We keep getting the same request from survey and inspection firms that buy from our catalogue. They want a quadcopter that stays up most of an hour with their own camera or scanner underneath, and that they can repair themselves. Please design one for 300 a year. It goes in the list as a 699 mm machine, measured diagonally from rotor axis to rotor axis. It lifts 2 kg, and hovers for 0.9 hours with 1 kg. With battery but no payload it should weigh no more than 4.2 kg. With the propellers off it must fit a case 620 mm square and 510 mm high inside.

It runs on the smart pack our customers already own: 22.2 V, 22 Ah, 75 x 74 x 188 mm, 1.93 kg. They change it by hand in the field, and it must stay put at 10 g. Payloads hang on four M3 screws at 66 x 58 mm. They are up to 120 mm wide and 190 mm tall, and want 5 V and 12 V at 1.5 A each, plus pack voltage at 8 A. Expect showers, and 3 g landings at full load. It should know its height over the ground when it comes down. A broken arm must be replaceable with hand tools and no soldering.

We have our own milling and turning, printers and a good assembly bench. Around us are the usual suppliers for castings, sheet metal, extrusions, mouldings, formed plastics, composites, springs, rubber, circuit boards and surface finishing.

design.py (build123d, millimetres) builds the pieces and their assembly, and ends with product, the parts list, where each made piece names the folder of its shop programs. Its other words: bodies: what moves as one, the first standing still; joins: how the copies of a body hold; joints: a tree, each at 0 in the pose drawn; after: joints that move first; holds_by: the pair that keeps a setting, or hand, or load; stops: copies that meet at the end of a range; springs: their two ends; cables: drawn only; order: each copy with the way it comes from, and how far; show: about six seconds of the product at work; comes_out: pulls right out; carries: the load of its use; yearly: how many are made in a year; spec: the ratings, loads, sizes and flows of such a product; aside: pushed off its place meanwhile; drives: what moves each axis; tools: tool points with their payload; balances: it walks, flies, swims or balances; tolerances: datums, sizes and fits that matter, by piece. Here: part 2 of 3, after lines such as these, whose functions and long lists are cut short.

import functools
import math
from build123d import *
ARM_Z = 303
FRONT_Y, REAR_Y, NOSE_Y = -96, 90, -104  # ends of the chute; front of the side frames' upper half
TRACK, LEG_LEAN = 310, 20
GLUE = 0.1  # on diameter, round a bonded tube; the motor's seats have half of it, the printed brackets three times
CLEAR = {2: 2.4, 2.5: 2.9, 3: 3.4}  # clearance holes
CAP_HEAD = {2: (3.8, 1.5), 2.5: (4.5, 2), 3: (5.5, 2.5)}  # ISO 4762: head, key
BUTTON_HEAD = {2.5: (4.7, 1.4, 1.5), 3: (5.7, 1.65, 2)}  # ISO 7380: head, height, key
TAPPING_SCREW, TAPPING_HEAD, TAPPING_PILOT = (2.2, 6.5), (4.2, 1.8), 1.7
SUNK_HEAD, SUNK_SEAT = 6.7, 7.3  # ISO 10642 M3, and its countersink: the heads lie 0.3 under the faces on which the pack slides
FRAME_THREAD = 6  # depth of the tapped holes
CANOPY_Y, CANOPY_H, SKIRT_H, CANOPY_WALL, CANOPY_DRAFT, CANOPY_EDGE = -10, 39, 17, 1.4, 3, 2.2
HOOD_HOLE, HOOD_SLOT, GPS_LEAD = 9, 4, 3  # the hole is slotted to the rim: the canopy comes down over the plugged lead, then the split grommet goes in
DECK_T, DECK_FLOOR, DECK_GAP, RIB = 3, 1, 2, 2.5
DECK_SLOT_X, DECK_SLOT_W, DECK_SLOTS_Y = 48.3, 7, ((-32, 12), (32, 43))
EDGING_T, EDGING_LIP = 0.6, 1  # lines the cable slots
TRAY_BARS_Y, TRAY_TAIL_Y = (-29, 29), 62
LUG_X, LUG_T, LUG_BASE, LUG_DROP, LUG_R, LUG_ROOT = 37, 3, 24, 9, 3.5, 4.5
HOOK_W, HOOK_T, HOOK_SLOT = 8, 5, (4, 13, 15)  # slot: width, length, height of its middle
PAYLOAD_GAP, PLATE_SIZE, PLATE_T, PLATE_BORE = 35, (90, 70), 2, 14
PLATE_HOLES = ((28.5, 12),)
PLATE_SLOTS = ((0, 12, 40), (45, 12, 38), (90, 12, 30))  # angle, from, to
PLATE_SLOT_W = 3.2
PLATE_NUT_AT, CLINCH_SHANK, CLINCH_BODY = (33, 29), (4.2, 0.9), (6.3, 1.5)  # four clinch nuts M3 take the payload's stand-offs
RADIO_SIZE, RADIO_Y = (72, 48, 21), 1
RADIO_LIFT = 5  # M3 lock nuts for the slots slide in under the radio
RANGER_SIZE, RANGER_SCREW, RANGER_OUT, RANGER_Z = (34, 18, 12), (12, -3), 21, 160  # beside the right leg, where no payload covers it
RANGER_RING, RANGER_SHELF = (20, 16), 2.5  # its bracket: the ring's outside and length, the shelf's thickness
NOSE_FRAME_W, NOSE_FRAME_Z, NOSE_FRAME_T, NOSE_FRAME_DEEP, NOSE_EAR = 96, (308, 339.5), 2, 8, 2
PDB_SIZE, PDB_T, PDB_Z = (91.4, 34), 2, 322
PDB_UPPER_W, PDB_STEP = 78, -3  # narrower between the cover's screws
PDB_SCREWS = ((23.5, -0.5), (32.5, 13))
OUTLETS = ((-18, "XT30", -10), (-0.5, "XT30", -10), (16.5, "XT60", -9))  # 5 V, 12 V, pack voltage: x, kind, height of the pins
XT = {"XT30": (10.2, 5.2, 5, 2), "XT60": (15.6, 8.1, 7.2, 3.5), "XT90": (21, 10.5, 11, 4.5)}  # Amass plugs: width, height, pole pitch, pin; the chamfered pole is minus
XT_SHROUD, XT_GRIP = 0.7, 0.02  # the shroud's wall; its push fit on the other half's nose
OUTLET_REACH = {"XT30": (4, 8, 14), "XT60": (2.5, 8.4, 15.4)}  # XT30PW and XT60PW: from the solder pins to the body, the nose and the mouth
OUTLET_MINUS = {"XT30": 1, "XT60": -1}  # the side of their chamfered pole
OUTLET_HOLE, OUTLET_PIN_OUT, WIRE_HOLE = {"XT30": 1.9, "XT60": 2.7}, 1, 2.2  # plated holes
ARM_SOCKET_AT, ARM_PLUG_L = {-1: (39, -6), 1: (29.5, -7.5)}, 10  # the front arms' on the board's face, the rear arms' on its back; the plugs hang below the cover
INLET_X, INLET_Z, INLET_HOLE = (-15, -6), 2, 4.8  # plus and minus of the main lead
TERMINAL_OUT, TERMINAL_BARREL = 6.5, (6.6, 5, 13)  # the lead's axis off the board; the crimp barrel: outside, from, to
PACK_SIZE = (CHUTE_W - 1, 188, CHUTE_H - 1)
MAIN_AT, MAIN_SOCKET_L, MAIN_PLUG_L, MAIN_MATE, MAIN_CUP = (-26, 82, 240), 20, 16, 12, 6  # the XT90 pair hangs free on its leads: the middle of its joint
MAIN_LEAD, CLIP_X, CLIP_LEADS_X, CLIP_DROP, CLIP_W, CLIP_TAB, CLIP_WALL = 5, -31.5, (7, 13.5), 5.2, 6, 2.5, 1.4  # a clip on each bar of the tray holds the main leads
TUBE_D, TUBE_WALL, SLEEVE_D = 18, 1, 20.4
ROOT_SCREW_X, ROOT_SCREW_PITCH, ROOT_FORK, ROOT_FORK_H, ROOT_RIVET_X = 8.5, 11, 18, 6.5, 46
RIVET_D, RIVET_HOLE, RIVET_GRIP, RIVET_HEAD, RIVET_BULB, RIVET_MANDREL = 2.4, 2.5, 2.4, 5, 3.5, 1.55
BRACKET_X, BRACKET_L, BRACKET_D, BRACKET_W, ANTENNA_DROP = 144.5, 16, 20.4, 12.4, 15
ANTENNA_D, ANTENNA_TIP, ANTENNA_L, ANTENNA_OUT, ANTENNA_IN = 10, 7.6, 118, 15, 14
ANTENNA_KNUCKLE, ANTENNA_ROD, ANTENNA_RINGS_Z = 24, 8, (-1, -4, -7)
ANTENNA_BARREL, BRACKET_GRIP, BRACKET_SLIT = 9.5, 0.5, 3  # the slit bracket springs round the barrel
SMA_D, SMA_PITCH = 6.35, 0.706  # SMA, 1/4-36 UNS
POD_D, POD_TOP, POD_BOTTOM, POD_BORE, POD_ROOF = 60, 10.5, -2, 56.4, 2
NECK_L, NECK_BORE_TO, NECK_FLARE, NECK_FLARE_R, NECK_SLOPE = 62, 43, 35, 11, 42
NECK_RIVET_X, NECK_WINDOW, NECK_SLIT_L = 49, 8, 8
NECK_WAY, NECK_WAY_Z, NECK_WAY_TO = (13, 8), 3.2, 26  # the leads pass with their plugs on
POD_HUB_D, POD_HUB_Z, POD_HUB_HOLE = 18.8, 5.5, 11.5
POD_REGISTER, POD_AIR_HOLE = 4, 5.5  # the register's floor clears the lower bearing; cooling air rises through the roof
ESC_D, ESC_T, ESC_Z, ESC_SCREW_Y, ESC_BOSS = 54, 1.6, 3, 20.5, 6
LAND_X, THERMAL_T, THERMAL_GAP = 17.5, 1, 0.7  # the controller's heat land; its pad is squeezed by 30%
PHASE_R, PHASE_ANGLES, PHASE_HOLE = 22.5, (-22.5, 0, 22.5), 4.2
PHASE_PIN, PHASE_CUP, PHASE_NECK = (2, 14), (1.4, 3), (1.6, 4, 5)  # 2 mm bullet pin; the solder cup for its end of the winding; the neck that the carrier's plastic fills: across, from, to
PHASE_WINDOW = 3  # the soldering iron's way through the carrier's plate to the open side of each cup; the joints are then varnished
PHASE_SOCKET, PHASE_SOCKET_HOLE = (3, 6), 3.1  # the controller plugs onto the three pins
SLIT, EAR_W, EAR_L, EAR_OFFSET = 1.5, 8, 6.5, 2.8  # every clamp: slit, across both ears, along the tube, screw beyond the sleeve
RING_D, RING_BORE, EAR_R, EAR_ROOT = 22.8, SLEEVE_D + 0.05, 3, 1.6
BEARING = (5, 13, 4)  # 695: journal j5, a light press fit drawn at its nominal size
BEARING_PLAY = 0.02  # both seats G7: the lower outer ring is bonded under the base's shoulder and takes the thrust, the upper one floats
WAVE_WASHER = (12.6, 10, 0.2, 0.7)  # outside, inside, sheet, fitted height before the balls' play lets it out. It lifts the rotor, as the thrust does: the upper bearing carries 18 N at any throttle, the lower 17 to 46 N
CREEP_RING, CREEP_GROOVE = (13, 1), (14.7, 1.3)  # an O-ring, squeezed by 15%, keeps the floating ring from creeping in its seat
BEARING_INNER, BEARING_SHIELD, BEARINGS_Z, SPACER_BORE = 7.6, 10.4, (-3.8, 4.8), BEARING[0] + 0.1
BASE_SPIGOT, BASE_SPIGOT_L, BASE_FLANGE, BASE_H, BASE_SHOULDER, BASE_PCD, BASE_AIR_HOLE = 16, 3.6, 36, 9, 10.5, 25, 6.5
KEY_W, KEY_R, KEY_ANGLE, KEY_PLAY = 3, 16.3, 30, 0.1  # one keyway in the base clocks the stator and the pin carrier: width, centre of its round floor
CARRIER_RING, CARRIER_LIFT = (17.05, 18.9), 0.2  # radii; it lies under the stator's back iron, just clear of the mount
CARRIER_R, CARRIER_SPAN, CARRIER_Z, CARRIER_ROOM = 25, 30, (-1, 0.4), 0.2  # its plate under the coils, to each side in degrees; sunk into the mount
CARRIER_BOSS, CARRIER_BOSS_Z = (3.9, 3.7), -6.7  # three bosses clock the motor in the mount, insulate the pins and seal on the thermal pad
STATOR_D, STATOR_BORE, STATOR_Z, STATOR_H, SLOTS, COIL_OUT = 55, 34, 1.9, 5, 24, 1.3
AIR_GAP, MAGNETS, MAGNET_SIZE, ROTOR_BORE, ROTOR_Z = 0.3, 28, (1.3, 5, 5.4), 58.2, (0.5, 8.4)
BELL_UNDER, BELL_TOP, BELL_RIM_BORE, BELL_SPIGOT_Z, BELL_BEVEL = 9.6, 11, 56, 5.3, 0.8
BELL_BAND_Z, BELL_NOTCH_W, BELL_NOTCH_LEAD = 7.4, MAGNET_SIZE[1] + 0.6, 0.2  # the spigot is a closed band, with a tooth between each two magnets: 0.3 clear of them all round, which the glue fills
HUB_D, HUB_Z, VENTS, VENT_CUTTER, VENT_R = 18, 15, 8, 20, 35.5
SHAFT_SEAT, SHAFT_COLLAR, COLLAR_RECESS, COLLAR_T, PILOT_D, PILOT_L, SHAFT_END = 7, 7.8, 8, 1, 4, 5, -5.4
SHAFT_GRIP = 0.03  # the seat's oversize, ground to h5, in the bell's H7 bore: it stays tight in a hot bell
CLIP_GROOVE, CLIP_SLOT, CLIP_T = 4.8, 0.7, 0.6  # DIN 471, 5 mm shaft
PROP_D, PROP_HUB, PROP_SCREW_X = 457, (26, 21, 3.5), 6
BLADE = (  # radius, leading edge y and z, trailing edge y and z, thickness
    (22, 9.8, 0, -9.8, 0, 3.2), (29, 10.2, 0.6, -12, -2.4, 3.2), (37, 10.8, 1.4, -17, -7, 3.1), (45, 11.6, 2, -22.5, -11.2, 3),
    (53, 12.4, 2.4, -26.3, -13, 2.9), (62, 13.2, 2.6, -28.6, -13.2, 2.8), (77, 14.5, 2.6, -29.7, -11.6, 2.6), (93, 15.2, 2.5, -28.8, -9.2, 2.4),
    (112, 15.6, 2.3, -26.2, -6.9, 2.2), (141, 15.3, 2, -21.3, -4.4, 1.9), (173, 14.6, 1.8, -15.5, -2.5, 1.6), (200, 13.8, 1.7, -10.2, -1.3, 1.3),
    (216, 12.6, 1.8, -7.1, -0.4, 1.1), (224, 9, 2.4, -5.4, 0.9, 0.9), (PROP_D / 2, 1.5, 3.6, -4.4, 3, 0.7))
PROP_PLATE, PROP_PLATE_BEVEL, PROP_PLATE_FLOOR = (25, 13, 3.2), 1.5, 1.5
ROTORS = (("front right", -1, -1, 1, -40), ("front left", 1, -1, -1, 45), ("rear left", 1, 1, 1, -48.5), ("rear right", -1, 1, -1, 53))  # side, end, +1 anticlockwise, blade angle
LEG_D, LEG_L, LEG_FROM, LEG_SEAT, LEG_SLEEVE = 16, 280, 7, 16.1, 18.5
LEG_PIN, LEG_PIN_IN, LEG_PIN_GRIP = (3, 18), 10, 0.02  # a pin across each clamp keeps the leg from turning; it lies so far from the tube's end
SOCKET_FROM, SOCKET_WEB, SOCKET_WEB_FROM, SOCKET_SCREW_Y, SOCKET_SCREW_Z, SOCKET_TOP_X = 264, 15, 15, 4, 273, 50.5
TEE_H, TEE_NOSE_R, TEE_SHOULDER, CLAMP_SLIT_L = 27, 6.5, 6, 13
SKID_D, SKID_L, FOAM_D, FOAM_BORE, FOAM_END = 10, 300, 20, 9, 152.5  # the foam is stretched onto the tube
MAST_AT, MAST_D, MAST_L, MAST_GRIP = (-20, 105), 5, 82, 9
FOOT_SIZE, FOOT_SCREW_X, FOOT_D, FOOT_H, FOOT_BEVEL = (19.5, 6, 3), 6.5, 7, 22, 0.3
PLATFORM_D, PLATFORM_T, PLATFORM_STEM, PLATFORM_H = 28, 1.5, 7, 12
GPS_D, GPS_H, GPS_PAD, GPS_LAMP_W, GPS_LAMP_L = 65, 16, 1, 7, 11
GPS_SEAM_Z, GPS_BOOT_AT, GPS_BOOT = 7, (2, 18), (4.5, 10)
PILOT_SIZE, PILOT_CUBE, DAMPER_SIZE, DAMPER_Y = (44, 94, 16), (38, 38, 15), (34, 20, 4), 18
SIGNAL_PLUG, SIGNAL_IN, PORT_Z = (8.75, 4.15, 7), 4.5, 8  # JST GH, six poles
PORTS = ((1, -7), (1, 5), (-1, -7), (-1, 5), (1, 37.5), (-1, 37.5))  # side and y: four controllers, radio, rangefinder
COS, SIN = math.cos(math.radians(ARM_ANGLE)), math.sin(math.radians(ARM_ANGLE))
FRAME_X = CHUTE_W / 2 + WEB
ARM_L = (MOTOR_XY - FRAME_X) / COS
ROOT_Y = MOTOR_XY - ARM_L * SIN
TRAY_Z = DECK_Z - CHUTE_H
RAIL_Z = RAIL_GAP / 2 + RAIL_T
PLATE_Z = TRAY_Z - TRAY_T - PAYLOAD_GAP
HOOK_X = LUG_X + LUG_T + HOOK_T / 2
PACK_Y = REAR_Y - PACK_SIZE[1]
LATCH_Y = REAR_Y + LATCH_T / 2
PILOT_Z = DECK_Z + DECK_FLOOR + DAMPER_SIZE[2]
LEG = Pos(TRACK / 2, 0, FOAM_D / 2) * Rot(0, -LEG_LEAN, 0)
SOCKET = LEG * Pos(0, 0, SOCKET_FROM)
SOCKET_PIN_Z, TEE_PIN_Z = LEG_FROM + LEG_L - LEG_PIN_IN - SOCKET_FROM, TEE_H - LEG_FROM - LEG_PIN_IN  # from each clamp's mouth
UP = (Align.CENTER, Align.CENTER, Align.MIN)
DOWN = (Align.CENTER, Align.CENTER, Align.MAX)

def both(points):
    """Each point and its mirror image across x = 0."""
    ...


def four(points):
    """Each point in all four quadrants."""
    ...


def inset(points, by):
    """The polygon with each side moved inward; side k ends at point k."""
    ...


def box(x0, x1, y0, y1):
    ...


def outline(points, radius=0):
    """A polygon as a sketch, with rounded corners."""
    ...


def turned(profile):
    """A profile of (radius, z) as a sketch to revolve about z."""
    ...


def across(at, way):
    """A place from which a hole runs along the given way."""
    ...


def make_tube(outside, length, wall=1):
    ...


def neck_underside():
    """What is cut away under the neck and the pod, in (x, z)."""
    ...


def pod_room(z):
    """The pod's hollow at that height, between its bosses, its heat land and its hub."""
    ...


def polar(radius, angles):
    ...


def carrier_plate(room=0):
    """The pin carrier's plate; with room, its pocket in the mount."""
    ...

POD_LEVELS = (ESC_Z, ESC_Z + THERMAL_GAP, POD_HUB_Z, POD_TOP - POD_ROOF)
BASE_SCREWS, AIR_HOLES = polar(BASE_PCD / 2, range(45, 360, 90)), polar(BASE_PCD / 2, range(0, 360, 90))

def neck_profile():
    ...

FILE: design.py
def make_motor_mount():
    wall, bore = SLEEVE_D / 2, (TUBE_D + GLUE) / 2
    with BuildPart() as mount:
        revolve(neck_profile(), Axis.X)
        Cylinder(POD_D / 2, 2 * SLEEVE_D)
        split(bisect_by=Plane.XY.offset(POD_TOP), keep=Keep.BOTTOM)
        extrude(Plane.XZ * outline(neck_underside()), amount=POD_D, both=True, mode=Mode.SUBTRACT)
        for z in POD_LEVELS:
            extrude(Pos(0, 0, z) * pod_room(z), amount=POD_BOTTOM - z, mode=Mode.SUBTRACT)
        with Locations((0, 0, POD_TOP)):
            CounterBoreHole(POD_HUB_HOLE / 2, BASE_SPIGOT / 2, POD_REGISTER)
        with Locations(*BASE_SCREWS):
            Hole(CLEAR[3] / 2)
        with Locations(*AIR_HOLES):
            Hole(POD_AIR_HOLE / 2)
        extrude(Pos(0, 0, POD_TOP) * carrier_plate(CARRIER_ROOM), amount=CARRIER_Z[0] - CARRIER_ROOM, mode=Mode.SUBTRACT)
        with Locations(*polar(PHASE_R, PHASE_ANGLES)):
            Hole(PHASE_HOLE / 2)
        with Locations((0, ESC_SCREW_Y), (0, -ESC_SCREW_Y)):
            Hole(2 / 2)
        revolve(outline([(-NECK_L, 0), (-NECK_BORE_TO, 0), (-NECK_BORE_TO, bore), (-NECK_L + 0.4, bore), (-NECK_L, bore + 0.4)]), Axis.X, mode=Mode.SUBTRACT)
        with BuildSketch(Plane.YZ.offset(-NECK_BORE_TO)):
            with Locations((0, NECK_WAY_Z)):
                SlotOverall(*NECK_WAY)
        extrude(amount=NECK_BORE_TO - NECK_WAY_TO, mode=Mode.SUBTRACT)
        with Locations(across((-NECK_RIVET_X, 0, 0), (0, 1, 0))):
            Hole(NECK_WINDOW / 2)
        with Locations((-NECK_RIVET_X, 0, wall)):
            Hole(RIVET_HOLE / 2, 3)
        with BuildSketch():
            with Locations((-NECK_L, 0)):
                SlotOverall(2 * NECK_SLIT_L, SLIT)
        extrude(amount=-SLEEVE_D, mode=Mode.SUBTRACT)
    return mount.part


def ear_tip(outside):
    return outside / 2 + EAR_OFFSET + EAR_L / 2


def clamp_plan(outside):
    """A clamp's sleeve with its two ears toward +y, before they are slit."""
    with BuildSketch() as plan:
        Circle(outside / 2)
        Rectangle(EAR_W, ear_tip(outside), align=(Align.CENTER, Align.MIN))
        fillet([v for v in plan.vertices() if v.Y > 1 and v.Y < outside / 2], EAR_ROOT)
    return plan.sketch


def clamp_ears(outside):
    """The clamp's mouth, its ears rounded about their screw."""
    with BuildPart() as ears:
        extrude(clamp_plan(outside), amount=EAR_L)
        fillet(ears.edges().filter_by(Axis.X).group_by(Axis.Y)[-1], EAR_R)
    return ears.part


def clamp_screw_hole(outside):
    """Clearance in the +x ear, M2.5 in the other."""
    with BuildPart() as hole:
        with Locations(across((0, outside / 2 + EAR_OFFSET, EAR_L / 2), (-1, 0, 0))):
            Cylinder(CLEAR[2.5] / 2, EAR_W / 2, align=UP)
            Cylinder(2.5 / 2, EAR_W / 2, align=DOWN)
    return hole.part


def clamp_slit(length):
    """The slit, from z = 0 along the tube, as a sketch to extrude toward +y."""
    with BuildSketch(Plane.XZ) as slit:
        SlotOverall(2 * length, SLIT, rotation=90)
    return slit.sketch


def make_clamp_ring():
    with BuildPart() as ring:
        add(clamp_ears(RING_D))
        Hole(RING_BORE / 2)
        extrude(clamp_slit(CLAMP_SLIT_L), amount=-RING_D, mode=Mode.SUBTRACT)
        add(clamp_screw_hole(RING_D), mode=Mode.SUBTRACT)
    return ring.part


def make_antenna_bracket():
    with BuildPart() as bracket:
        with BuildSketch() as section:
            Circle(BRACKET_D / 2)
            SlotCenterPoint((0, -ANTENNA_DROP / 2), (0, -ANTENNA_DROP), BRACKET_W)
            fillet([v for v in section.vertices() if -BRACKET_D / 2 < v.Y < -1], 4)
            Circle((TUBE_D + 3 * GLUE) / 2, mode=Mode.SUBTRACT)
            with Locations((0, -ANTENNA_DROP)):
                Circle((ANTENNA_BARREL - BRACKET_GRIP) / 2, mode=Mode.SUBTRACT)
                Rectangle(BRACKET_SLIT, BRACKET_W, align=(Align.CENTER, Align.MAX), mode=Mode.SUBTRACT)
        extrude(amount=BRACKET_L / 2, both=True)
    return bracket.part


# ---- Motor
BEARING_GAP_Z, BEARING_GAP = BEARINGS_Z[0] + BEARING[2], BEARINGS_Z[1] - BEARINGS_Z[0] - BEARING[2]
WASHER_Z, CREEP_Z = BEARINGS_Z[1] - WAVE_WASHER[3], BEARINGS_Z[1] + BEARING[2] / 2


def base_outside():
    seat, spigot = (STATOR_BORE - GLUE / 2) / 2, (BASE_SPIGOT - 0.04) / 2
    return [(spigot - 0.3, -BASE_SPIGOT_L), (spigot, -BASE_SPIGOT_L + 0.3), (spigot, 0), (seat - 0.4, 0), (seat, 0.4), (seat, STATOR_Z + STATOR_H), (BASE_FLANGE / 2, STATOR_Z + STATOR_H), (BASE_FLANGE / 2, BASE_H)]


def base_seats():
    """The lower and the upper bearing's seat, each from its mouth to the shoulder between them."""
    bore = (BEARING[1] + BEARING_PLAY) / 2
    return [[(bore + 0.3, mouth), (bore, mouth + inward * 0.3), (bore, floor), (BASE_SHOULDER / 2, floor)] for mouth, inward, floor in ((-BASE_SPIGOT_L, 1, BEARING_GAP_Z), (BASE_H, -1, WASHER_Z))]


def keyway(play=0):
    """The base's keyway; with play, the key that runs in it."""
    with BuildSketch() as way:
        SlotCenterPoint(*polar(KEY_R + KEY_W, [KEY_ANGLE]), *polar(KEY_R, [KEY_ANGLE]), KEY_W - play)
        if play:
            Circle(STATOR_BORE / 2 + 1, mode=Mode.INTERSECT)
    return way.sketch


def make_motor_base():
    lower, upper = base_seats()
    with BuildPart() as base:
        revolve(turned(base_outside() + upper + lower[::-1]), Axis.Z)
        with Locations((0, 0, CREEP_Z)):
            Cylinder(CREEP_GROOVE[0] / 2, CREEP_GROOVE[1], mode=Mode.SUBTRACT)
        extrude(keyway(), amount=BASE_H, mode=Mode.SUBTRACT)
        with Locations(*BASE_SCREWS):
            Hole(3 / 2)
        with Locations(*AIR_HOLES):
            Hole(BASE_AIR_HOLE / 2)
    return base.part


def make_inner_spacer():
    """It brings a knock on the propeller down to the bonded bearing."""
    return make_tube(SHAFT_SEAT, BEARING_GAP, (SHAFT_SEAT - SPACER_BORE) / 2)


def make_creep_ring():
    with BuildPart() as ring:
        Torus(sum(CREEP_RING) / 2, CREEP_RING[1] / 2)
    return ring.part


def solder_window():
    """From the middle of a cup's mouth outward, as deep as the carrier's plate."""
    with BuildPart() as window:
        Box(CARRIER_R - PHASE_R + PHASE_WINDOW / 2, PHASE_WINDOW, CARRIER_Z[1] - CARRIER_Z[0], align=(Align.MIN, Align.CENTER, Align.MAX))
    return window.part


def make_pin_carrier():
    """Moulded over the three phase pins. Plugging pushes it against the stator, unplugging against the mount."""
    with BuildPart() as carrier:
        with BuildSketch(Plane.XY.offset(CARRIER_LIFT)):
            Circle(CARRIER_RING[1])
            Circle(CARRIER_RING[0], mode=Mode.SUBTRACT)
            add(keyway(KEY_PLAY))
        extrude(amount=STATOR_Z - CARRIER_LIFT)
        extrude(Pos(0, 0, CARRIER_Z[0]) * carrier_plate(), amount=CARRIER_Z[1] - CARRIER_Z[0])
        with Locations(*[(x, y, CARRIER_BOSS_Z) for x, y in polar(PHASE_R, PHASE_ANGLES)]):
            Cone(CARRIER_BOSS[1] / 2, CARRIER_BOSS[0] / 2, CARRIER_Z[0] - CARRIER_BOSS_Z, align=UP)
        chamfer(carrier.edges().group_by(Axis.Z)[0], 0.3)
        with Locations(*[(x, y, CARRIER_Z[1]) for x, y in polar(PHASE_R, PHASE_ANGLES)]):
            add(make_phase_pin(), mode=Mode.SUBTRACT)
            Hole(PHASE_CUP[0] / 2, PHASE_CUP[1])
            add(solder_window(), mode=Mode.SUBTRACT)
    return carrier.part


def make_wave_washer():
    outside, inside, sheet, height = WAVE_WASHER
    wave, angles = (height - sheet) / 2, range(0, 360, 10)
    rims = [Edge.make_spline([(x, y, wave + wave * math.cos(math.radians(3 * a))) for a, (x, y) in zip(angles, polar(d / 2, angles))], periodic=True) for d in (inside, outside)]
    with BuildPart() as washer:
        extrude(Face.make_surface_from_curves(*rims), amount=sheet, dir=(0, 0, 1))
    return washer.part


def make_bearing_inner_ring():
    return make_tube(BEARING_INNER, BEARING[2], (BEARING_INNER - BEARING[0]) / 2)


def make_bearing_outer_ring():
    """With its two shields, sunk 0.3."""
    with BuildPart() as ring:
        add(make_tube(BEARING[1], BEARING[2], (BEARING[1] - BEARING_INNER - 0.1) / 2))
        with Locations((0, 0, 0), (0, 0, BEARING[2])):
            Cylinder(BEARING_SHIELD / 2, 0.6, mode=Mode.SUBTRACT)
    return ring.part


def make_stator_core():
    with BuildPart() as core:
        with BuildSketch(Plane.XY.offset(STATOR_Z)):
            Circle(STATOR_D / 2)
            Circle(STATOR_D / 2 - 0.8, mode=Mode.SUBTRACT)
            with PolarLocations(STATOR_D / 2, SLOTS, 180 / SLOTS):
                Rectangle(3, 1.5, mode=Mode.SUBTRACT)  # between the teeth's shoes
            with PolarLocations(STATOR_BORE / 2, SLOTS):
                Rectangle((STATOR_D - STATOR_BORE) / 2 - 0.4, 2, align=(Align.MIN, Align.CENTER))
            Circle(STATOR_BORE / 2 + 2)
            Circle(STATOR_BORE / 2, mode=Mode.SUBTRACT)
            add(keyway(KEY_PLAY))  # stamped with the laminations
        extrude(amount=STATOR_H)
    return core.part


def make_stator_winding():
    inner, outer, middle = STATOR_BORE / 2 + 2.2, STATOR_D / 2 - 1.2, STATOR_Z + STATOR_H / 2
    with BuildPart() as coil:
        with BuildSketch(Plane.YZ.offset(inner)):
            with Locations((0, middle)):
                RectangleRounded(4.8, STATOR_H + 2 * COIL_OUT, 1.3)
                Rectangle(2, STATOR_H, mode=Mode.SUBTRACT)
        extrude(amount=outer - inner)
    with BuildPart() as winding:
        with PolarLocations(0, SLOTS):
            add(coil.part)
        revolve(turned(box(PHASE_R - 0.8, PHASE_R + 0.8, STATOR_Z - COIL_OUT + 0.1, STATOR_Z - 0.3)), Axis.Z)  # the links from coil to coil
        with Locations(*[(x, y, CARRIER_Z[1] - PHASE_CUP[1] + 0.2) for x, y in polar(PHASE_R, PHASE_ANGLES)]):
            Cylinder((PHASE_CUP[0] - 0.1) / 2, PHASE_CUP[1] + 0.5, align=UP)  # its three ends, soldered into the pins' cups
    return winding.part


def make_magnet_ring():
    with BuildPart() as ring:
        revolve(turned(box(ROTOR_BORE / 2, POD_D / 2, *ROTOR_Z)), Axis.Z)
        with Locations((0, 0, STATOR_Z + STATOR_H / 2)), PolarLocations(STATOR_D / 2 + AIR_GAP, MAGNETS):
            Box(MAGNET_SIZE[0] + 0.2, *MAGNET_SIZE[1:], align=(Align.MIN, Align.CENTER, Align.CENTER))
    return ring.part


def bell_profile():
    spigot, rim, recess = (ROTOR_BORE - GLUE / 2) / 2, POD_D / 2, COLLAR_RECESS / 2
    return [(SHAFT_SEAT / 2, BELL_UNDER), (BELL_RIM_BORE / 2, BELL_UNDER), (BELL_RIM_BORE / 2, BELL_SPIGOT_Z), (spigot - 0.3, BELL_SPIGOT_Z), (spigot, BELL_SPIGOT_Z + 0.3), (spigot, ROTOR_Z[1]), (rim, ROTOR_Z[1]),
            (rim, BELL_TOP - BELL_BEVEL), (rim - BELL_BEVEL, BELL_TOP), (HUB_D / 2 + 1, BELL_TOP), (HUB_D / 2, BELL_TOP + 1), (HUB_D / 2, HUB_Z - 0.3), (HUB_D / 2 - 0.3, HUB_Z),
            (recess, HUB_Z), (recess, HUB_Z - COLLAR_T - 0.1), (SHAFT_SEAT / 2, HUB_Z - COLLAR_T - 0.1)]


def bell_notch():
    """The room of one magnet, with a lead-in on both flanks."""
    flank = [(BELL_NOTCH_W / 2 + BELL_NOTCH_LEAD, BELL_SPIGOT_Z), (BELL_NOTCH_W / 2, BELL_SPIGOT_Z + BELL_NOTCH_LEAD), (BELL_NOTCH_W / 2, BELL_BAND_Z)]
    with BuildPart() as notch:
        extrude(Plane.YZ * outline(flank + [(-y, z) for y, z in flank[::-1]]), amount=1.5, both=True)
    return notch.part


def make_bell():
    with BuildPart() as bell:
        revolve(turned(bell_profile()), Axis.Z)
        with PolarLocations(BELL_RIM_BORE / 2, MAGNETS):
            add(bell_notch(), mode=Mode.SUBTRACT)
        with Locations((0, 0, BELL_UNDER)), PolarLocations(VENT_R, VENTS, 180 / VENTS):
            Cylinder(VENT_CUTTER / 2, BELL_UNDER - ROTOR_Z[1], align=DOWN, mode=Mode.SUBTRACT)  # cooling air leaves between eight posts
        with Locations(*both([(PROP_SCREW_X, 0)])):
            Hole(3 / 2)
    return bell.part


def shaft_profile():
    journal, seat, pilot = BEARING[0] / 2, (SHAFT_SEAT + SHAFT_GRIP) / 2, (PILOT_D - 0.04) / 2
    shoulder, collar, flank = BEARINGS_Z[1] + BEARING[2], HUB_Z - COLLAR_T - 0.1, BEARINGS_Z[0] - CLIP_T  # the circlip bears on the groove's outer flank
    return [(0, SHAFT_END), (journal - 0.3, SHAFT_END), (journal, SHAFT_END + 0.3), (journal, flank), (CLIP_GROOVE / 2, flank), (CLIP_GROOVE / 2, flank + CLIP_SLOT),
            (journal, flank + CLIP_SLOT), (journal, shoulder), (seat - 0.15, shoulder), (seat, shoulder + 0.5), (seat, collar), (SHAFT_COLLAR / 2, collar), (SHAFT_COLLAR / 2, collar + COLLAR_T),
            (pilot, collar + COLLAR_T), (pilot, HUB_Z + PILOT_L - 0.4), (pilot - 0.4, HUB_Z + PILOT_L), (0, HUB_Z + PILOT_L)]


def make_motor_shaft():
    with BuildPart() as shaft:
        revolve(turned(shaft_profile()), Axis.Z)
    return shaft.part


def make_circlip():
    inner, lug, width, gap = CLIP_GROOVE / 2, 2.5, 1.1, 0.8
    with BuildPart() as clip:
        with BuildSketch():
            with Locations((0, 0.2 * width)):
                Circle(inner + 0.8 * width)
            Rectangle(4.2, inner + lug, align=(Align.CENTER, Align.MAX))
            Circle(inner + lug, mode=Mode.INTERSECT)
            Circle(inner, mode=Mode.SUBTRACT)
            Rectangle(gap, 2 * (inner + lug), align=(Align.CENTER, Align.MAX), mode=Mode.SUBTRACT)
            with Locations(*both([(1.25, -3.7)])):
                Circle(0.5, mode=Mode.SUBTRACT)
        extrude(amount=-CLIP_T)
    return clip.part


def blade_section(radius, nose_y, nose_z, tail_y, tail_z, thick):
    """A cambered aerofoil; at the root it fills out to the hub's flat oval."""
    chord = Vector(0, tail_y - nose_y, tail_z - nose_z)
    up, oval = Vector(1, 0, 0).cross(-chord).normalized(), max(0, (45 - radius) / 23)
    stations = ((0, 0, 0), (0.04, 0.55, 0.5), (0.15, 0.9, 0.9), (0.35, 1, 1), (0.6, 0.8, 1), (0.85, 0.42, 0.9), (1, 0, 0))  # along the chord; thickness of the foil, of the oval
    camber = 0.04 * chord.length * (1 - oval)
    skins = [[Vector(radius, nose_y, nose_z) + chord * u + up * (camber * 4 * u * (1 - u) + side * thick / 2 * (foil + (full - foil) * oval)) for u, foil, full in stations] for side in (1, -1)]
    return Face(Wire([Edge.make_spline(skin, parameters=[math.sqrt(u) for u, _, _ in stations]) for skin in skins]))


def hub_section(radius):
    """Flat above and below; like the blade's, its halves run from the leading to the trailing edge."""
    half, edge = PROP_HUB[1] / 2, PROP_HUB[2] / 2
    skins = [[Edge.make_tangent_arc((radius, half, 0), (0, 0, z), (radius, half - edge, z)), Edge.make_line((radius, half - edge, z), (radius, edge - half, z)),
              Edge.make_tangent_arc((radius, edge - half, z), (0, -1, 0), (radius, -half, 0))] for z in (edge, -edge)]
    return Face(Wire(skins[0] + skins[1]))


@functools.cache
def make_anticlockwise_propeller():
    with BuildPart() as blade:
        loft([blade_section(*row) for row in BLADE])
        loft([hub_section(PROP_HUB[0] / 2), blade_section(*BLADE[0])])  # the blend into the hub
    with BuildPart() as propeller:
        extrude(hub_section(0), amount=PROP_HUB[0] / 2, both=True)
        Hole(PILOT_D / 2)
        with Locations(*both([(PROP_SCREW_X, 0)])):
            Hole(3.1 / 2)
        with PolarLocations(0, 2):
            add(blade.part)
    return propeller.part


def make_clockwise_propeller():
    with BuildPart() as propeller:
        add(make_anticlockwise_propeller())
        mirror(about=Plane.XZ, mode=Mode.REPLACE)
    return propeller.part


def make_propeller_plate():
    with BuildPart() as plate:
        with BuildSketch():
            SlotOverall(*PROP_PLATE[:2])
        extrude(amount=PROP_PLATE[2])
        chamfer(plate.edges().group_by(Axis.Z)[-1], PROP_PLATE_BEVEL)
        Hole((PILOT_D + 0.1) / 2)
        with Locations(*[(x, y, PROP_PLATE[2]) for x, y in both([(PROP_SCREW_X, 0)])]):
            CounterBoreHole(CLEAR[3] / 2, 3, PROP_PLATE[2] - PROP_PLATE_FLOOR)
    return plate.part


def make_speed_controller():
    with BuildPart() as board:
        with BuildSketch():
            Circle(ESC_D / 2)
            with Locations((0, ESC_SCREW_Y), (0, -ESC_SCREW_Y)):
                Circle(2.2 / 2, mode=Mode.SUBTRACT)
            with Locations(*polar(PHASE_R, PHASE_ANGLES)):
                Circle(PHASE_SOCKET_HOLE / 2, mode=Mode.SUBTRACT)
        extrude(amount=ESC_T)
    return board.part


def make_thermal_pad():
    with BuildPart() as pad:
        with BuildSketch() as flat:
            Circle(ESC_D / 2)
            add(outline(box(0, LAND_X, -POD_D, POD_D)), mode=Mode.SUBTRACT)
            add(outline(box(0, POD_D, -LAND_X, LAND_X)), mode=Mode.INTERSECT)
            fillet(flat.vertices().filter_by(lambda v: abs(v.Y) > 1), 0.8)
            with Locations(*polar(PHASE_R, PHASE_ANGLES)):
                Circle(PHASE_PIN[0] / 2, mode=Mode.SUBTRACT)  # it hugs the pins, against rain
        extrude(amount=THERMAL_T)
    return pad.part

def board_sockets():
    """Every right-angle socket on the distribution board: x, kind, height of its pins."""
    return [*OUTLETS, *((sx * ARM_SOCKET_AT[sy][0], "XT30", ARM_SOCKET_AT[sy][1]) for _, sx, sy, _, _ in ROTORS)]


def make_distribution_board():
    wide, narrow, top = PDB_SIZE[0] / 2, PDB_UPPER_W / 2, PDB_SIZE[1] / 2
    half = [(wide, -top), (wide, PDB_STEP), (narrow, PDB_STEP), (narrow, top)]
    with BuildPart() as board:
        with BuildSketch():
            add(outline(half + [(-x, y) for x, y in half[::-1]], 1))
            with Locations(*both(PDB_SCREWS)):
                Circle(2.7 / 2, mode=Mode.SUBTRACT)
            with Locations(*[(x, INLET_Z) for x in INLET_X]):
                Circle(INLET_HOLE / 2, mode=Mode.SUBTRACT)
            for x, kind, y in board_sockets():
                with Locations(*[(x + s * XT[kind][2] / 2, y) for s in (1, -1)]):
                    Circle(OUTLET_HOLE[kind] / 2, mode=Mode.SUBTRACT)
        extrude(amount=PDB_T)
    return board.part


# ---- Landing gear
def in_socket(x, z, y=0):
    """A point of the aircraft in the coordinates of its left leg socket."""
    return (SOCKET.inverse() * Pos(x, y, z)).position


def socket_section():
    """The socket above its clamp: the sleeve and the web that bears on the side frame."""
    with BuildSketch() as section:
        Circle(LEG_SLEEVE / 2)
        Rectangle(LEG_SLEEVE, SOCKET_WEB, align=(Align.MAX, Align.CENTER))
        fillet([v for v in section.vertices() if -LEG_SLEEVE / 2 < v.X < 0], 5.1)
    return section.sketch


def socket_side():
    """The room between the side frame and its lower rail, in the socket's (x, z)."""
    return [(p.X, p.Z) for p in (in_socket(x, z) for x, z in box(FRAME_X, FRAME_X + 50, ARM_Z - RAIL_Z - 60, ARM_Z - RAIL_Z))]


def socket_holes():
    """Place, way and depth of the socket's three tapped holes."""
    out, down = in_socket(1, 0) - in_socket(0, 0), in_socket(0, 0) - in_socket(0, 1)
    return [(in_socket(SOCKET_TOP_X, ARM_Z - RAIL_Z), down, 8)] + [(in_socket(FRAME_X, SOCKET_SCREW_Z, s * SOCKET_SCREW_Y), out, 7) for s in (-1, 1)]


def leg_bore(depth):
    """The seat of a leg tube from z = 0 inward, with its lead-in."""
    bore = LEG_SEAT / 2
    return turned([(0, 0), (bore + 0.4, 0), (bore, 0.4), (bore, depth), (0, depth)])


def make_leg_socket():
    with BuildPart() as socket:
        Cylinder(LEG_SLEEVE / 2, SOCKET_WEB_FROM, align=UP)
        add(clamp_ears(LEG_SLEEVE))
        extrude(Pos(0, 0, SOCKET_WEB_FROM) * socket_section(), amount=2 * SOCKET_WEB_FROM)
        extrude(Plane.XZ * outline(socket_side()), amount=LEG_SLEEVE, both=True, mode=Mode.INTERSECT)
        revolve(leg_bore(LEG_FROM + LEG_L - SOCKET_FROM), Axis.Z, mode=Mode.SUBTRACT)
        with Locations(across((0, 0, SOCKET_PIN_Z), (1, 0, 0))):
            Hole((LEG_PIN[0] - LEG_PIN_GRIP) / 2)
        extrude(clamp_slit(CLAMP_SLIT_L), amount=-LEG_SLEEVE, mode=Mode.SUBTRACT)
        add(clamp_screw_hole(LEG_SLEEVE), mode=Mode.SUBTRACT)
        for at, way, depth in socket_holes():
            with Locations(across(at, way)):
                Hole(3 / 2, depth)
    return socket.part


def tee_slope():
    """The ends of the straight from the tee's shoulder to its round nose, in (x, z)."""
    half = LEG_SLEEVE / 2 + 0.5
    touch = math.atan2(-TEE_SHOULDER, half) + math.acos(TEE_NOSE_R / math.hypot(half, TEE_SHOULDER))
    return (half, TEE_H - TEE_SHOULDER), (TEE_NOSE_R * math.cos(touch), TEE_H + TEE_NOSE_R * math.sin(touch))


def tee_side():
    """The tee seen along the skid; z runs from its mouth to the skid."""
    (half, shoulder), (x, z) = tee_slope()
    with BuildSketch() as side:
        with BuildLine():
            Polyline((-x, z), (-half, shoulder), (-half, -1), (half, -1), (half, shoulder), (x, z))
            ThreePointArc((x, z), (0, TEE_H + TEE_NOSE_R), (-x, z))
        make_face()
    return side.sketch


def make_tee():
    with BuildPart() as tee:
        Cylinder(LEG_SLEEVE / 2, TEE_H + 2 * TEE_NOSE_R, rotation=(0, 0, -90), align=UP)
        add(clamp_ears(LEG_SLEEVE))
        extrude(Plane.XZ * tee_side(), amount=LEG_SLEEVE, both=True, mode=Mode.INTERSECT)
        revolve(leg_bore(TEE_H - LEG_FROM), Axis.Z, mode=Mode.SUBTRACT)
        with Locations(across((0, 0, TEE_PIN_Z), (1, 0, 0))):
            Hole((LEG_PIN[0] - LEG_PIN_GRIP) / 2)
        extrude(clamp_slit(CLAMP_SLIT_L), amount=-LEG_SLEEVE, mode=Mode.SUBTRACT)
        add(clamp_screw_hole(LEG_SLEEVE), mode=Mode.SUBTRACT)
        with Locations(across((0, 0, TEE_H), (0, 1, 0))):
            Hole((SKID_D + GLUE) / 2)
    return tee.part


def make_leg_tube():
    """Alike at both ends."""
    with BuildPart() as tube:
        add(make_tube(LEG_D, LEG_L))
        with Locations(*[across((0, 0, z), (1, 0, 0)) for z in (LEG_PIN_IN, LEG_L - LEG_PIN_IN)]):
            Hole((LEG_PIN[0] + GLUE) / 2)
    return tube.part


def make_rangefinder_bracket():
    """Its ring is glued round the leaning leg; its shelf lies level."""
    outside, length = RANGER_RING
    half, far = RANGER_SIZE[0] / 2, -RANGER_OUT - RANGER_SIZE[1] / 2
    with BuildPart() as bracket:
        extrude(outline([(-8, 0), (-half, far + 16), (-half, far), (half, far), (half, far + 16), (8, 0)], 2), amount=RANGER_SHELF)
        Cylinder(outside / 2, length, rotation=(0, -LEG_LEAN, 0))
        Cylinder((LEG_D + 3 * GLUE) / 2, 2 * length, rotation=(0, -LEG_LEAN, 0), mode=Mode.SUBTRACT)
        with Locations(*both([(RANGER_SCREW[0], RANGER_SCREW[1] - RANGER_OUT)])):
            Hole(CLEAR[2.5] / 2)
    return bracket.part


SLEEVE_L = FOAM_END - LEG_SLEEVE / 2 - 0.25


def make_skid_sleeve():
    return make_tube(FOAM_D, SLEEVE_L, (FOAM_D - FOAM_BORE) / 2)


# ---- Payload mount, mast
def hook_side():
    with BuildSketch() as side:
        Rectangle(HOOK_W, PAYLOAD_GAP - LUG_DROP, align=(Align.CENTER, Align.MIN))
        with Locations((0, PAYLOAD_GAP - LUG_DROP)):
            Circle(HOOK_W / 2)
        with Locations((0, HOOK_SLOT[2])):
            SlotOverall(HOOK_SLOT[1], HOOK_SLOT[0], rotation=90, mode=Mode.SUBTRACT)
    return side.sketch


def make_payload_hook():
    with BuildPart() as hook:
        extrude(hook_side(), amount=HOOK_T / 2, both=True)
        with Locations((0, PAYLOAD_GAP - LUG_DROP)):
            Hole(CLEAR[2.5] / 2)
        with Locations(across((0, 0, 0), (0, 1, 0))):
            Hole(2.5 / 2, FRAME_THREAD)
    return hook.part


def plate_holes():
    return four([(HOOK_X, TRAY_BARS_Y[1]), *PLATE_HOLES])


def plate_slots():
    with BuildSketch() as slots:
        for angle, start, end in PLATE_SLOTS:
            for a in {angle, 180 - angle, 180 + angle, (360 - angle) % 360}:
                with Locations(*polar((start + end) / 2, [a])):
                    SlotOverall(end - start, PLATE_SLOT_W, rotation=a)
    return slots.sketch


def make_payload_plate():
    with BuildPart() as plate:
        with BuildSketch():
            RectangleRounded(PLATE_SIZE[0] + 1, PLATE_SIZE[1], 1.5)
            Circle(PLATE_BORE / 2, mode=Mode.SUBTRACT)
            add(plate_slots(), mode=Mode.SUBTRACT)
            with Locations(*plate_holes()):
                Circle(CLEAR[2.5] / 2, mode=Mode.SUBTRACT)
        extrude(amount=-PLATE_T)
        with Locations(*four([PLATE_NUT_AT])):
            Hole(CLINCH_SHANK[0] / 2)
    return plate.part


def make_mast_foot():
    with BuildPart() as foot:
        with BuildSketch():
            SlotOverall(*FOOT_SIZE[:2])
            with Locations(*both([(FOOT_SCREW_X, 0)])):
                Circle(CLEAR[2.5] / 2, mode=Mode.SUBTRACT)
        extrude(amount=FOOT_SIZE[2])
        bore = (MAST_D + GLUE) / 2
        revolve(turned([(0, 0), (FOOT_D / 2, 0), (FOOT_D / 2, FOOT_H - FOOT_BEVEL), (FOOT_D / 2 - FOOT_BEVEL, FOOT_H), (bore + 0.3, FOOT_H), (bore, FOOT_H - 0.3), (bore, FOOT_H - MAST_GRIP), (0, FOOT_H - MAST_GRIP)]), Axis.Z)
    return foot.part


def platform_profile():
    bore, stem, under = (MAST_D + GLUE) / 2, PLATFORM_STEM / 2, PLATFORM_H - PLATFORM_T
    return [(bore + 0.3, 0), (stem - 0.3, 0), (stem, 0.3), (stem, under - 3), (stem + 3, under), (PLATFORM_D / 2, under), (PLATFORM_D / 2, PLATFORM_H), (0, PLATFORM_H), (0, MAST_GRIP), (bore, MAST_GRIP), (bore, 0.3)]


def make_mast_platform():
    with BuildPart() as platform:
        revolve(turned(platform_profile()), Axis.Z)
    return platform.part


def make_gps_pad():
    with BuildPart() as pad:
        Cylinder(PLATFORM_D / 2, GPS_PAD, align=UP)
    return pad.part


def make_damping_pad():
    with BuildPart() as pad:
        with BuildSketch():
            RectangleRounded(*DAMPER_SIZE[:2], 3)
        extrude(amount=DAMPER_SIZE[2])
    return pad.part


# ---- Bought units
def make_gps():
    rim = GPS_D / 2
    with BuildPart() as gps:
        revolve(turned([(0, 0), (PLATFORM_D / 2 + 1, 0), (rim - 1, 3.5), (rim, 4.5), (rim, GPS_H - 4), (rim - 1, GPS_H - 3), (rim - 14, GPS_H - 0.6), (rim - 19, GPS_H), (0, GPS_H)]), Axis.Z)
        with Locations((0, 0, GPS_H)):
            Cylinder(12, 0.4, align=DOWN, mode=Mode.SUBTRACT)
            Cylinder(11, 0.4, align=DOWN)  # arming button
        revolve(turned(box(rim - 0.3, rim + 1, GPS_SEAM_Z, GPS_SEAM_Z + 0.4)), Axis.Z, mode=Mode.SUBTRACT)  # the seam of its two shells
        with Locations((*GPS_BOOT_AT, -GPS_BOOT[1])):
            Cone(GPS_LEAD / 2 + 0.3, GPS_BOOT[0] / 2, GPS_BOOT[1] + 2, align=UP)  # the lead's strain relief
        for side in (1, -1):  # for its two status lamps
            extrude(Plane.XZ * outline([(side * x, z) for x, z in gps_lamp_seat()]), amount=GPS_LAMP_W / 2, both=True, mode=Mode.SUBTRACT)
    return gps.part


def gps_lamp_seat():
    """A lamp runs up the rim and in over the top; in (radius, z)."""
    rim = GPS_D / 2
    return [(rim - 4, 0), (rim + 1, 0), (rim + 1, GPS_H), (rim - GPS_LAMP_L, GPS_H), (rim - GPS_LAMP_L, GPS_H - 4), (rim - 4, GPS_H - 4)]


def make_gps_lamp():
    rim = GPS_D / 2
    with BuildPart() as lamp:
        extrude(Plane.XZ * outline([(rim - 4, 3.2), (rim - 1, 3.7), (rim - 0.2, 4.5), (rim - 0.2, GPS_H - 4), (rim - 1, GPS_H - 3.2), (rim - GPS_LAMP_L, GPS_H - 1.3), (rim - GPS_LAMP_L, GPS_H - 4), (rim - 4, GPS_H - 4)]),
                amount=GPS_LAMP_W / 2, both=True)
    return lamp.part


def port(x, y, z, way):
    """The place of a signal plug whose lead leaves along the given way."""
    return Plane((x, y, z), x_dir=Vector(0, 0, 1).cross(Vector(way)), z_dir=way).location


PILOT_PORTS = [port(s * PILOT_SIZE[0] / 2, y, PORT_Z, (s, 0, 0)) for s, y in PORTS] + [port(0, PILOT_SIZE[1] / 2, PORT_Z, (0, 1, 0)), port(14, -PILOT_SIZE[1] / 2, PORT_Z, (0, -1, 0))]
RADIO_PORTS = [port(RADIO_SIZE[0] / 2, 0, PORT_Z, (1, 0, 0)), port(-RADIO_SIZE[0] / 2, -13, PORT_Z, (-1, 0, 0))]
RADIO_SMA = (12, 14)  # y and z of the two aerial jacks


def make_autopilot():
    with BuildPart() as pilot:
        extrude(outline(box(-PILOT_SIZE[0] / 2, PILOT_SIZE[0] / 2, -PILOT_SIZE[1] / 2, PILOT_SIZE[1] / 2), 3), amount=PILOT_SIZE[2])
        with Locations((0, 0, PILOT_SIZE[2])):
            Box(*PILOT_CUBE, align=UP)  # the damped sensor block
        chamfer(pilot.edges().group_by(Axis.Z)[-1], 2.5)
        with Locations(*PILOT_PORTS):
            Box(*SIGNAL_PLUG[:2], SIGNAL_IN, align=DOWN, mode=Mode.SUBTRACT)
    return pilot.part


def make_radio():
    with BuildPart() as radio:
        extrude(outline(box(-RADIO_SIZE[0] / 2, RADIO_SIZE[0] / 2, -RADIO_SIZE[1] / 2, RADIO_SIZE[1] / 2), 3), amount=RADIO_SIZE[2])
        with Locations((0, 0, RADIO_SIZE[2])), GridLocations(0, 4, 1, 10):
            Box(RADIO_SIZE[0] - 8, 2, 2, align=DOWN, mode=Mode.SUBTRACT)  # cooling grooves
        with Locations(*RADIO_PORTS):
            Box(*SIGNAL_PLUG[:2], SIGNAL_IN, align=DOWN, mode=Mode.SUBTRACT)
        with Locations(*[across((s * RADIO_SIZE[0] / 2, *RADIO_SMA), (-s, 0, 0)) for s in (1, -1)]):
            Hole(SMA_D / 2, 6)
        with Locations(*[across((x, y - RADIO_Y, 0), (0, 0, 1)) for x, y in four(PLATE_HOLES[:1])]):
            Hole(2.5 / 2, 5)
    return radio.part


def make_rangefinder():
    with BuildPart() as ranger:
        extrude(outline(box(-RANGER_SIZE[0] / 2, RANGER_SIZE[0] / 2, -RANGER_SIZE[1] / 2, RANGER_SIZE[1] / 2), 1.5), amount=-RANGER_SIZE[2])
        with Locations(*[(x, y, -RANGER_SIZE[2]) for x, y in both([(6.5, 0)])]):
            Cylinder(5, 2, mode=Mode.SUBTRACT)  # lenses
        with Locations(*both([RANGER_SCREW])):
            Hole(2.5 / 2, 5)
    return ranger.part


PACK_LAMPS, PACK_BUTTON, PACK_PANEL_Z = (-17, -10.5, -4, 2.5), 12.5, 7.5


def make_battery():
    width, length, height = PACK_SIZE
    with BuildPart() as pack:
        Box(width, length, height, align=(Align.CENTER, Align.MIN, Align.MIN))
        fillet(pack.edges(), 2.5)
        with Locations(*[(s * width / 2, y, height / 2) for s in (1, -1) for y in (12, length - 12)]):
            Box(0.8, 0.8, height, mode=Mode.SUBTRACT)  # seams of the end caps
        with Locations(*[across((x, 0, PACK_PANEL_Z), (0, 1, 0)) for x in PACK_LAMPS]):
            Hole(2, 1)
        with Locations(across((PACK_BUTTON, 0, PACK_PANEL_Z), (0, 1, 0))):
            Hole(3.8, 1)
            Cylinder(3, 1, align=DOWN)
    return pack.part


def make_pack_lamp():
    with BuildPart() as lamp:
        Cylinder(2, 1, align=DOWN)
    return lamp.part


def xt_section(kind, less=0):
    """An Amass plug's keyed outline, lying on y = 0."""
    width, height = XT[kind][:2]
    cut = height * 0.28
    return outline(inset([(-width / 2, 0), (width / 2 - cut, 0), (width / 2, cut), (width / 2, height - cut), (width / 2 - cut, height), (-width / 2, height)], less))


def xt_nose(kind):
    """The female half's nose; the small one has a waist between its poles."""
    _, height, pitch, _ = XT[kind]
    with BuildSketch() as nose:
        add(xt_section(kind, XT_SHROUD))
        if kind == "XT30":
            with Locations((0, 0.2), (0, height - 0.2)):
                Circle(pitch / 4, mode=Mode.SUBTRACT)
    return nose.sketch


def make_outlet(kind):  # drawn without its two solder tabs
    """A right-angle female socket; z runs from its bent solder pins to its mouth, and the board lies under y = 0."""
    (_, height, pitch, pin), (body, nose, mouth), leg = XT[kind], OUTLET_REACH[kind], OUTLET_HOLE[kind] / 2 - 0.1
    poles = both([(pitch / 2, height / 2)])
    with BuildPart() as outlet:
        extrude(Pos(0, 0, body) * xt_section(kind), amount=nose - body)
        extrude(Pos(0, 0, nose) * xt_nose(kind), amount=mouth - nose)
        with Locations(*[(x, y, mouth) for x, y in poles]):
            Hole(pin / 2, mouth - nose)
        with Locations(*[(x, y, -leg - 0.1) for x, y in poles]):
            Box(2 * leg + 0.2, 2 * leg, body + leg + 0.1, align=UP)
        with Locations(*[across((x, y, 0), (0, -1, 0)) for x, y in poles]):
            Cylinder(leg, height / 2 + PDB_T + OUTLET_PIN_OUT, align=DOWN)
        if OUTLET_MINUS[kind] < 0:
            mirror(about=Plane.YZ, mode=Mode.REPLACE)
    return outlet.part


def make_shroud(kind, length, depth):  # drawn without its pins
    """The male half, whose shroud takes the other's nose; its mouth is at z = 0."""
    with BuildPart() as shroud:
        extrude(xt_section(kind), amount=-length)
        extrude(xt_section(kind, XT_SHROUD + XT_GRIP), amount=-depth, mode=Mode.SUBTRACT)
    return shroud.part


def make_arm_plug():
    _, nose, mouth = OUTLET_REACH["XT30"]
    with BuildPart() as plug:
        add(make_shroud("XT30", ARM_PLUG_L, mouth - nose))
        mirror(about=Plane.XY, mode=Mode.REPLACE)
    return plug.part


def make_main_socket():
    """Its two leads are soldered in at the back."""
    with BuildPart() as socket:
        add(make_shroud("XT90", MAIN_SOCKET_L, MAIN_MATE))
        with Locations(*[across((x, y, -MAIN_SOCKET_L), (0, 0, 1)) for x, y in both([(XT["XT90"][2] / 2, XT["XT90"][1] / 2)])]):
            Hole(MAIN_LEAD / 2, MAIN_CUP)
    return socket.part


def make_main_plug():
    with BuildPart() as plug:
        extrude(xt_section("XT90"), amount=MAIN_PLUG_L)
        extrude(xt_nose("XT90"), amount=-MAIN_MATE)
        with Locations(*[(x, XT["XT90"][1] / 2, MAIN_PLUG_L / 2) for x in (-XT["XT90"][0] / 2, XT["XT90"][0] / 2)]):
            with Locations(*[(0, 0, z) for z in (-4.5, -1.5, 1.5, 4.5)]):
                Box(1, XT["XT90"][1], 1.2, mode=Mode.SUBTRACT)  # finger grips
    return plug.part


def make_lead_terminal():
    """Its pin stands in the board, which lies under z = 0; its barrel takes the lead from -y."""
    outside, start, end = TERMINAL_BARREL
    with BuildPart() as terminal:
        with Locations((0, 0, -PDB_T - OUTLET_PIN_OUT)):
            Cylinder(INLET_HOLE / 2 - 0.1, PDB_T + OUTLET_PIN_OUT, align=UP)
        Cylinder(outside / 2 - 0.3, TERMINAL_OUT, align=UP)
        with Locations(across((0, outside / 2, TERMINAL_OUT), (0, -1, 0))):
            Cylinder(outside / 2, end + outside / 2, align=DOWN)
        with Locations(across((0, -end, TERMINAL_OUT), (0, 1, 0))):
            Hole(MAIN_LEAD / 2, end - start)
    return terminal.part


def make_phase_pin():
    body, (neck, start, end) = PHASE_PIN[0] / 2, PHASE_NECK
    with BuildPart() as pin:
        revolve(turned([*shank(*PHASE_PIN), (body, -end), (neck / 2, -end), (neck / 2, -start), (body, -start), (body, 0), (0, 0)]), Axis.Z)
        Hole(PHASE_CUP[0] / 2, PHASE_CUP[1])
        add(solder_window(), mode=Mode.SUBTRACT)  # the cup's open side
    return pin.part


def make_phase_socket():
    with BuildPart() as socket:
        Cylinder(PHASE_SOCKET[0] / 2, PHASE_SOCKET[1], align=DOWN)
        CounterSinkHole((PHASE_PIN[0] - XT_GRIP) / 2, PHASE_SOCKET[0] / 2 - 0.15, counter_sink_angle=60)
    return socket.part


def make_clinch_nut():
    with BuildPart() as nut:
        Cylinder(CLINCH_BODY[0] / 2, CLINCH_BODY[1], align=UP)
        Cylinder(CLINCH_SHANK[0] / 2, CLINCH_SHANK[1], align=DOWN)
        Hole(3 / 2)
    return nut.part


def make_signal_plug():
    with BuildPart() as plug:
        with Locations((0, 0, -SIGNAL_IN)):
            Box(SIGNAL_PLUG[0] + 0.04, *SIGNAL_PLUG[1:], align=UP)  # a push fit
    return plug.part


def make_antenna():
    """Its barrel lies along x through the bracket, its rod hangs from the knuckle."""
    barrel = ANTENNA_BARREL / 2
    with BuildPart() as antenna:
        with Locations((ANTENNA_OUT, 0, ANTENNA_D / 2 + 0.5)):
            Cylinder(ANTENNA_D / 2, ANTENNA_KNUCKLE, align=DOWN)
            with Locations((0, 0, -ANTENNA_KNUCKLE)):
                Cone(ANTENNA_ROD / 2, ANTENNA_D / 2, 6, align=DOWN)
                with Locations((0, 0, -6)):
                    Cone(ANTENNA_TIP / 2, ANTENNA_ROD / 2, ANTENNA_L - ANTENNA_KNUCKLE - 1, align=DOWN)
        fillet(antenna.edges().group_by(Axis.Z)[0] + antenna.edges().group_by(Axis.Z)[-1], 2.8)
        with BuildSketch(*[Plane((ANTENNA_OUT, 0, z)) for z in ANTENNA_RINGS_Z]):  # grooves round the knuckle
            Circle(ANTENNA_D)
            Circle(ANTENNA_D / 2 - 0.4, mode=Mode.SUBTRACT)
        extrude(amount=0.8, mode=Mode.SUBTRACT)
        revolve(outline([(-ANTENNA_IN, SMA_D / 2), (-ANTENNA_IN + 6, SMA_D / 2), (-ANTENNA_IN + 6, 0), (ANTENNA_OUT, 0), (ANTENNA_OUT, barrel - 1), (BRACKET_L / 2 + 1, barrel - 1), (BRACKET_L / 2 + 1, barrel),
                         (-ANTENNA_IN + 0.5, barrel), (-ANTENNA_IN, barrel - 0.5)]), Axis.X)
    return antenna.part


SMA_OUT = 12


def make_sma_plug():
    with BuildPart() as plug:
        with BuildSketch():
            RegularPolygon(4, 6, major_radius=False)
        extrude(amount=4)
        revolve(turned([(0, -5), (SMA_D / 2, -5), (SMA_D / 2, 8), (1.8, 8.5), (1.5, SMA_OUT), (0, SMA_OUT)]), Axis.Z)
    return plug.part


def make_grommet():  # drawn without its split
    bore, groove, lip = GPS_LEAD / 2, HOOD_HOLE / 2, HOOD_HOLE / 2 + 1.5
    with BuildPart() as grommet:
        revolve(turned([(bore, -CANOPY_WALL - 1.5), (lip, -CANOPY_WALL - 1.5), (lip, -CANOPY_WALL), (groove, -CANOPY_WALL), (groove, 0), (lip, 0), (lip, 1.5), (bore, 1.5)]), Axis.Z)
        fillet(grommet.edges().group_by(Axis.Z)[0] + grommet.edges().group_by(Axis.Z)[-1], 0.5)
    return grommet.part


def make_edging(length):  # drawn without its serrations and its butt joint
    """A channel strip as it lies round a cable slot of the deck."""
    with BuildPart() as edging:
        for grow, low, high, mode in ((EDGING_LIP, -EDGING_T, DECK_T + EDGING_T, Mode.ADD), (EDGING_LIP + 1, 0, DECK_T, Mode.SUBTRACT), (0, 0, DECK_T, Mode.ADD), (-EDGING_T, -EDGING_T, DECK_T + EDGING_T, Mode.SUBTRACT)):
            with BuildSketch(Plane.XY.offset(low)):
                SlotOverall(length + 2 * grow, DECK_SLOT_W + 2 * grow, rotation=90)
            extrude(amount=high - low, mode=mode)
    return edging.part


def make_radio_spacer():
    return make_tube(5, RADIO_LIFT, (5 - 2.7) / 2)


def hex_key(key, top):
    with BuildSketch(Plane.XY.offset(top)) as socket:
        RegularPolygon(key / 2, 6, major_radius=False)
    return socket.sketch


def shank(d, length):
    return [(0, -length), (d / 2 - 0.3, -length), (d / 2, 0.3 - length)]


@functools.cache
def make_cap_screw(d, length):
    head, key = CAP_HEAD[d]
    with BuildPart() as screw:
        revolve(turned([*shank(d, length), (d / 2, 0), (head / 2, 0), (head / 2, 0.9 * d), (head / 2 - 0.1 * d, d), (0, d)]), Axis.Z)
        extrude(hex_key(key, d), amount=-0.55 * d, mode=Mode.SUBTRACT)
    return screw.part


@functools.cache
def make_button_screw(d, length):
    head, high, key = BUTTON_HEAD[d]
    with BuildPart() as screw:
        with BuildSketch(Plane.XZ):
            with BuildLine():
                Polyline((0.6 * key, high), (0, high), *shank(d, length), (d / 2, 0), (head / 2, 0), (head / 2, 0.15 * high))
                RadiusArc((head / 2, 0.15 * high), (0.6 * key, high), -0.55 * head)
            make_face()
        revolve(axis=Axis.Z)
        extrude(hex_key(key, high), amount=-0.65 * high, mode=Mode.SUBTRACT)
    return screw.part


@functools.cache
def make_sunk_screw(length):
    with BuildPart() as screw:
        revolve(turned([*shank(3, length), (1.5, 1.5 - SUNK_HEAD / 2), (SUNK_HEAD / 2, 0), (0, 0)]), Axis.Z)
        extrude(hex_key(2, 0), amount=-1.1, mode=Mode.SUBTRACT)
    return screw.part


def make_tapping_screw():
    (d, length), (head, high) = TAPPING_SCREW, TAPPING_HEAD
    with BuildPart() as screw:
        revolve(turned([(0, -length), (0.2, -length), (d / 2, 0.8 * d - length), (d / 2, 0), (head / 2, 0), (head / 2, 0.55 * high), (head / 3, high), (0, high)]), Axis.Z)
        with BuildSketch(Plane.XY.offset(high)):
            Rectangle(d, 0.5)
            Rectangle(0.5, d)
        extrude(amount=-0.6 * high, mode=Mode.SUBTRACT)
    return screw.part


def make_pin(d, length):
    with BuildPart() as pin:
        Cylinder(d / 2, length, align=UP)
        chamfer(pin.edges().filter_by(GeomType.CIRCLE), 0.3)
    return pin.part


def make_rivet():
    """As set: the blind end is swollen, the mandrel broken off inside the head."""
    body, bore, back = RIVET_D / 2, RIVET_MANDREL / 2, -RIVET_GRIP
    with BuildPart() as rivet:
        with BuildSketch(Plane.XZ):
            with BuildLine():
                Polyline((RIVET_HEAD / 2, 0.35), (RIVET_HEAD / 2, 0), (body, 0), (body, back))
                Spline((body, back), (RIVET_BULB / 2, back - 0.4 * RIVET_D), (body, back - RIVET_D), tangents=((1, 0), (-0.4, -1)))
                Polyline((body, back - RIVET_D), (0, back - RIVET_D), (0, 0.3), (bore, 0.3), (bore, 1))
                ThreePointArc((bore, 1), (0.32 * RIVET_HEAD, 0.82), (RIVET_HEAD / 2, 0.35))
            make_face()
        revolve(axis=Axis.Z)
    return rivet.part


# ---- Places
def screws(places, way):
    return [across(at, way) for at in places]


ARMS = [Pos(sx * FRAME_X, sy * ROOT_Y, ARM_Z) * Rot(0, 0, math.degrees(math.atan2(sy * SIN, sx * COS))) for _, sx, sy, _, _ in ROTORS]
ROOTS = [arm * Rot(0 if sx == sy else 180, 0, 0) for arm, (_, sx, sy, _, _) in zip(ARMS, ROTORS)]
PODS = [arm * Pos(ARM_L, 0, 0) for arm in ARMS]
MOTORS = [pod * Pos(0, 0, POD_TOP) for pod in PODS]
SPUN = [Pos(motor.position) * Rot(0, 0, rotor[4]) for motor, rotor in zip(MOTORS, ROTORS)]
HUBS = [spun * Pos(0, 0, HUB_Z + PROP_HUB[2] / 2) for spun in SPUN]
PLATES = [hub * Pos(0, 0, PROP_HUB[2] / 2) for hub in HUBS]
RIVETS = [place for root, pod in zip(ROOTS, PODS) for place in (root * across((ROOT_RIVET_X, -SLEEVE_D / 2, 0), (0, 1, 0)), pod * Pos(-NECK_RIVET_X, 0, SLEEVE_D / 2))]
RINGS = [pod * Plane((-NECK_L, 0, 0), x_dir=(0, -1, 0), z_dir=(1, 0, 0)).location for pod in PODS]
ANTENNAS = [arm * Pos(BRACKET_X, 0, -ANTENNA_DROP) for arm in ARMS[2:]]
SIDES = [Rot(0, 0, 0), Rot(0, 0, 180)]
SOCKETS = [side * SOCKET for side in SIDES]
TEES = [side * LEG * Pos(0, 0, TEE_H) * Rot(0, 180, 0) for side in SIDES]
SKIDS = [side * Pos(TRACK / 2, 0, FOAM_D / 2) for side in SIDES]
LEG_PINS = [place * Pos(-LEG_PIN[1] / 2, 0, z) * Rot(0, 90, 0) for clamps, z in ((SOCKETS, SOCKET_PIN_Z), (TEES, TEE_PIN_Z)) for place in clamps]
RANGER = SIDES[1] * Pos(TRACK / 2 - (RANGER_Z - FOAM_D / 2) * math.tan(math.radians(LEG_LEAN)), 0, RANGER_Z)  # on the right leg's axis, under the bracket's shelf
NOSE = Pos(0, NOSE_Y, PDB_Z) * Rot(90, 0, 0)
PDB = NOSE * Pos(0, 0, NOSE_FRAME_DEEP)
OUTLET_PLACES = [PDB * Pos(x, y, PDB_T) * Rot(90, 0, 0) for x, _, y in OUTLETS]
ARM_SOCKETS = [PDB * Pos(sx * ARM_SOCKET_AT[sy][0], ARM_SOCKET_AT[sy][1], PDB_T if sy < 0 else 0) * Rot(0, 0 if sy < 0 else 180, 0) * Rot(90, 0, 0) for _, sx, sy, _, _ in ROTORS]
ARM_PLUGS = [socket * Pos(0, 0, OUTLET_REACH["XT30"][1]) for socket in ARM_SOCKETS]
TERMINALS = [PDB * Pos(x, INLET_Z, 0) * Rot(0, 180, 0) for x in INLET_X]
INLET = PDB * Pos(sum(INLET_X) / 2, INLET_Z, 0) * Rot(0, 180, 0)
PHASES = [Pos(x, y) for x, y in polar(PHASE_R, PHASE_ANGLES)]
MAIN = Pos(MAIN_AT) * Rot(-90, 0, 0) * Pos(0, -XT["XT90"][1] / 2, 0)
PACK = Pos(0, PACK_Y, TRAY_Z)
LATCH = Pos(0, LATCH_Y, TRAY_Z)
PILOT = Pos(0, 0, PILOT_Z)
RADIO = Pos(0, RADIO_Y, PLATE_Z + RADIO_LIFT)
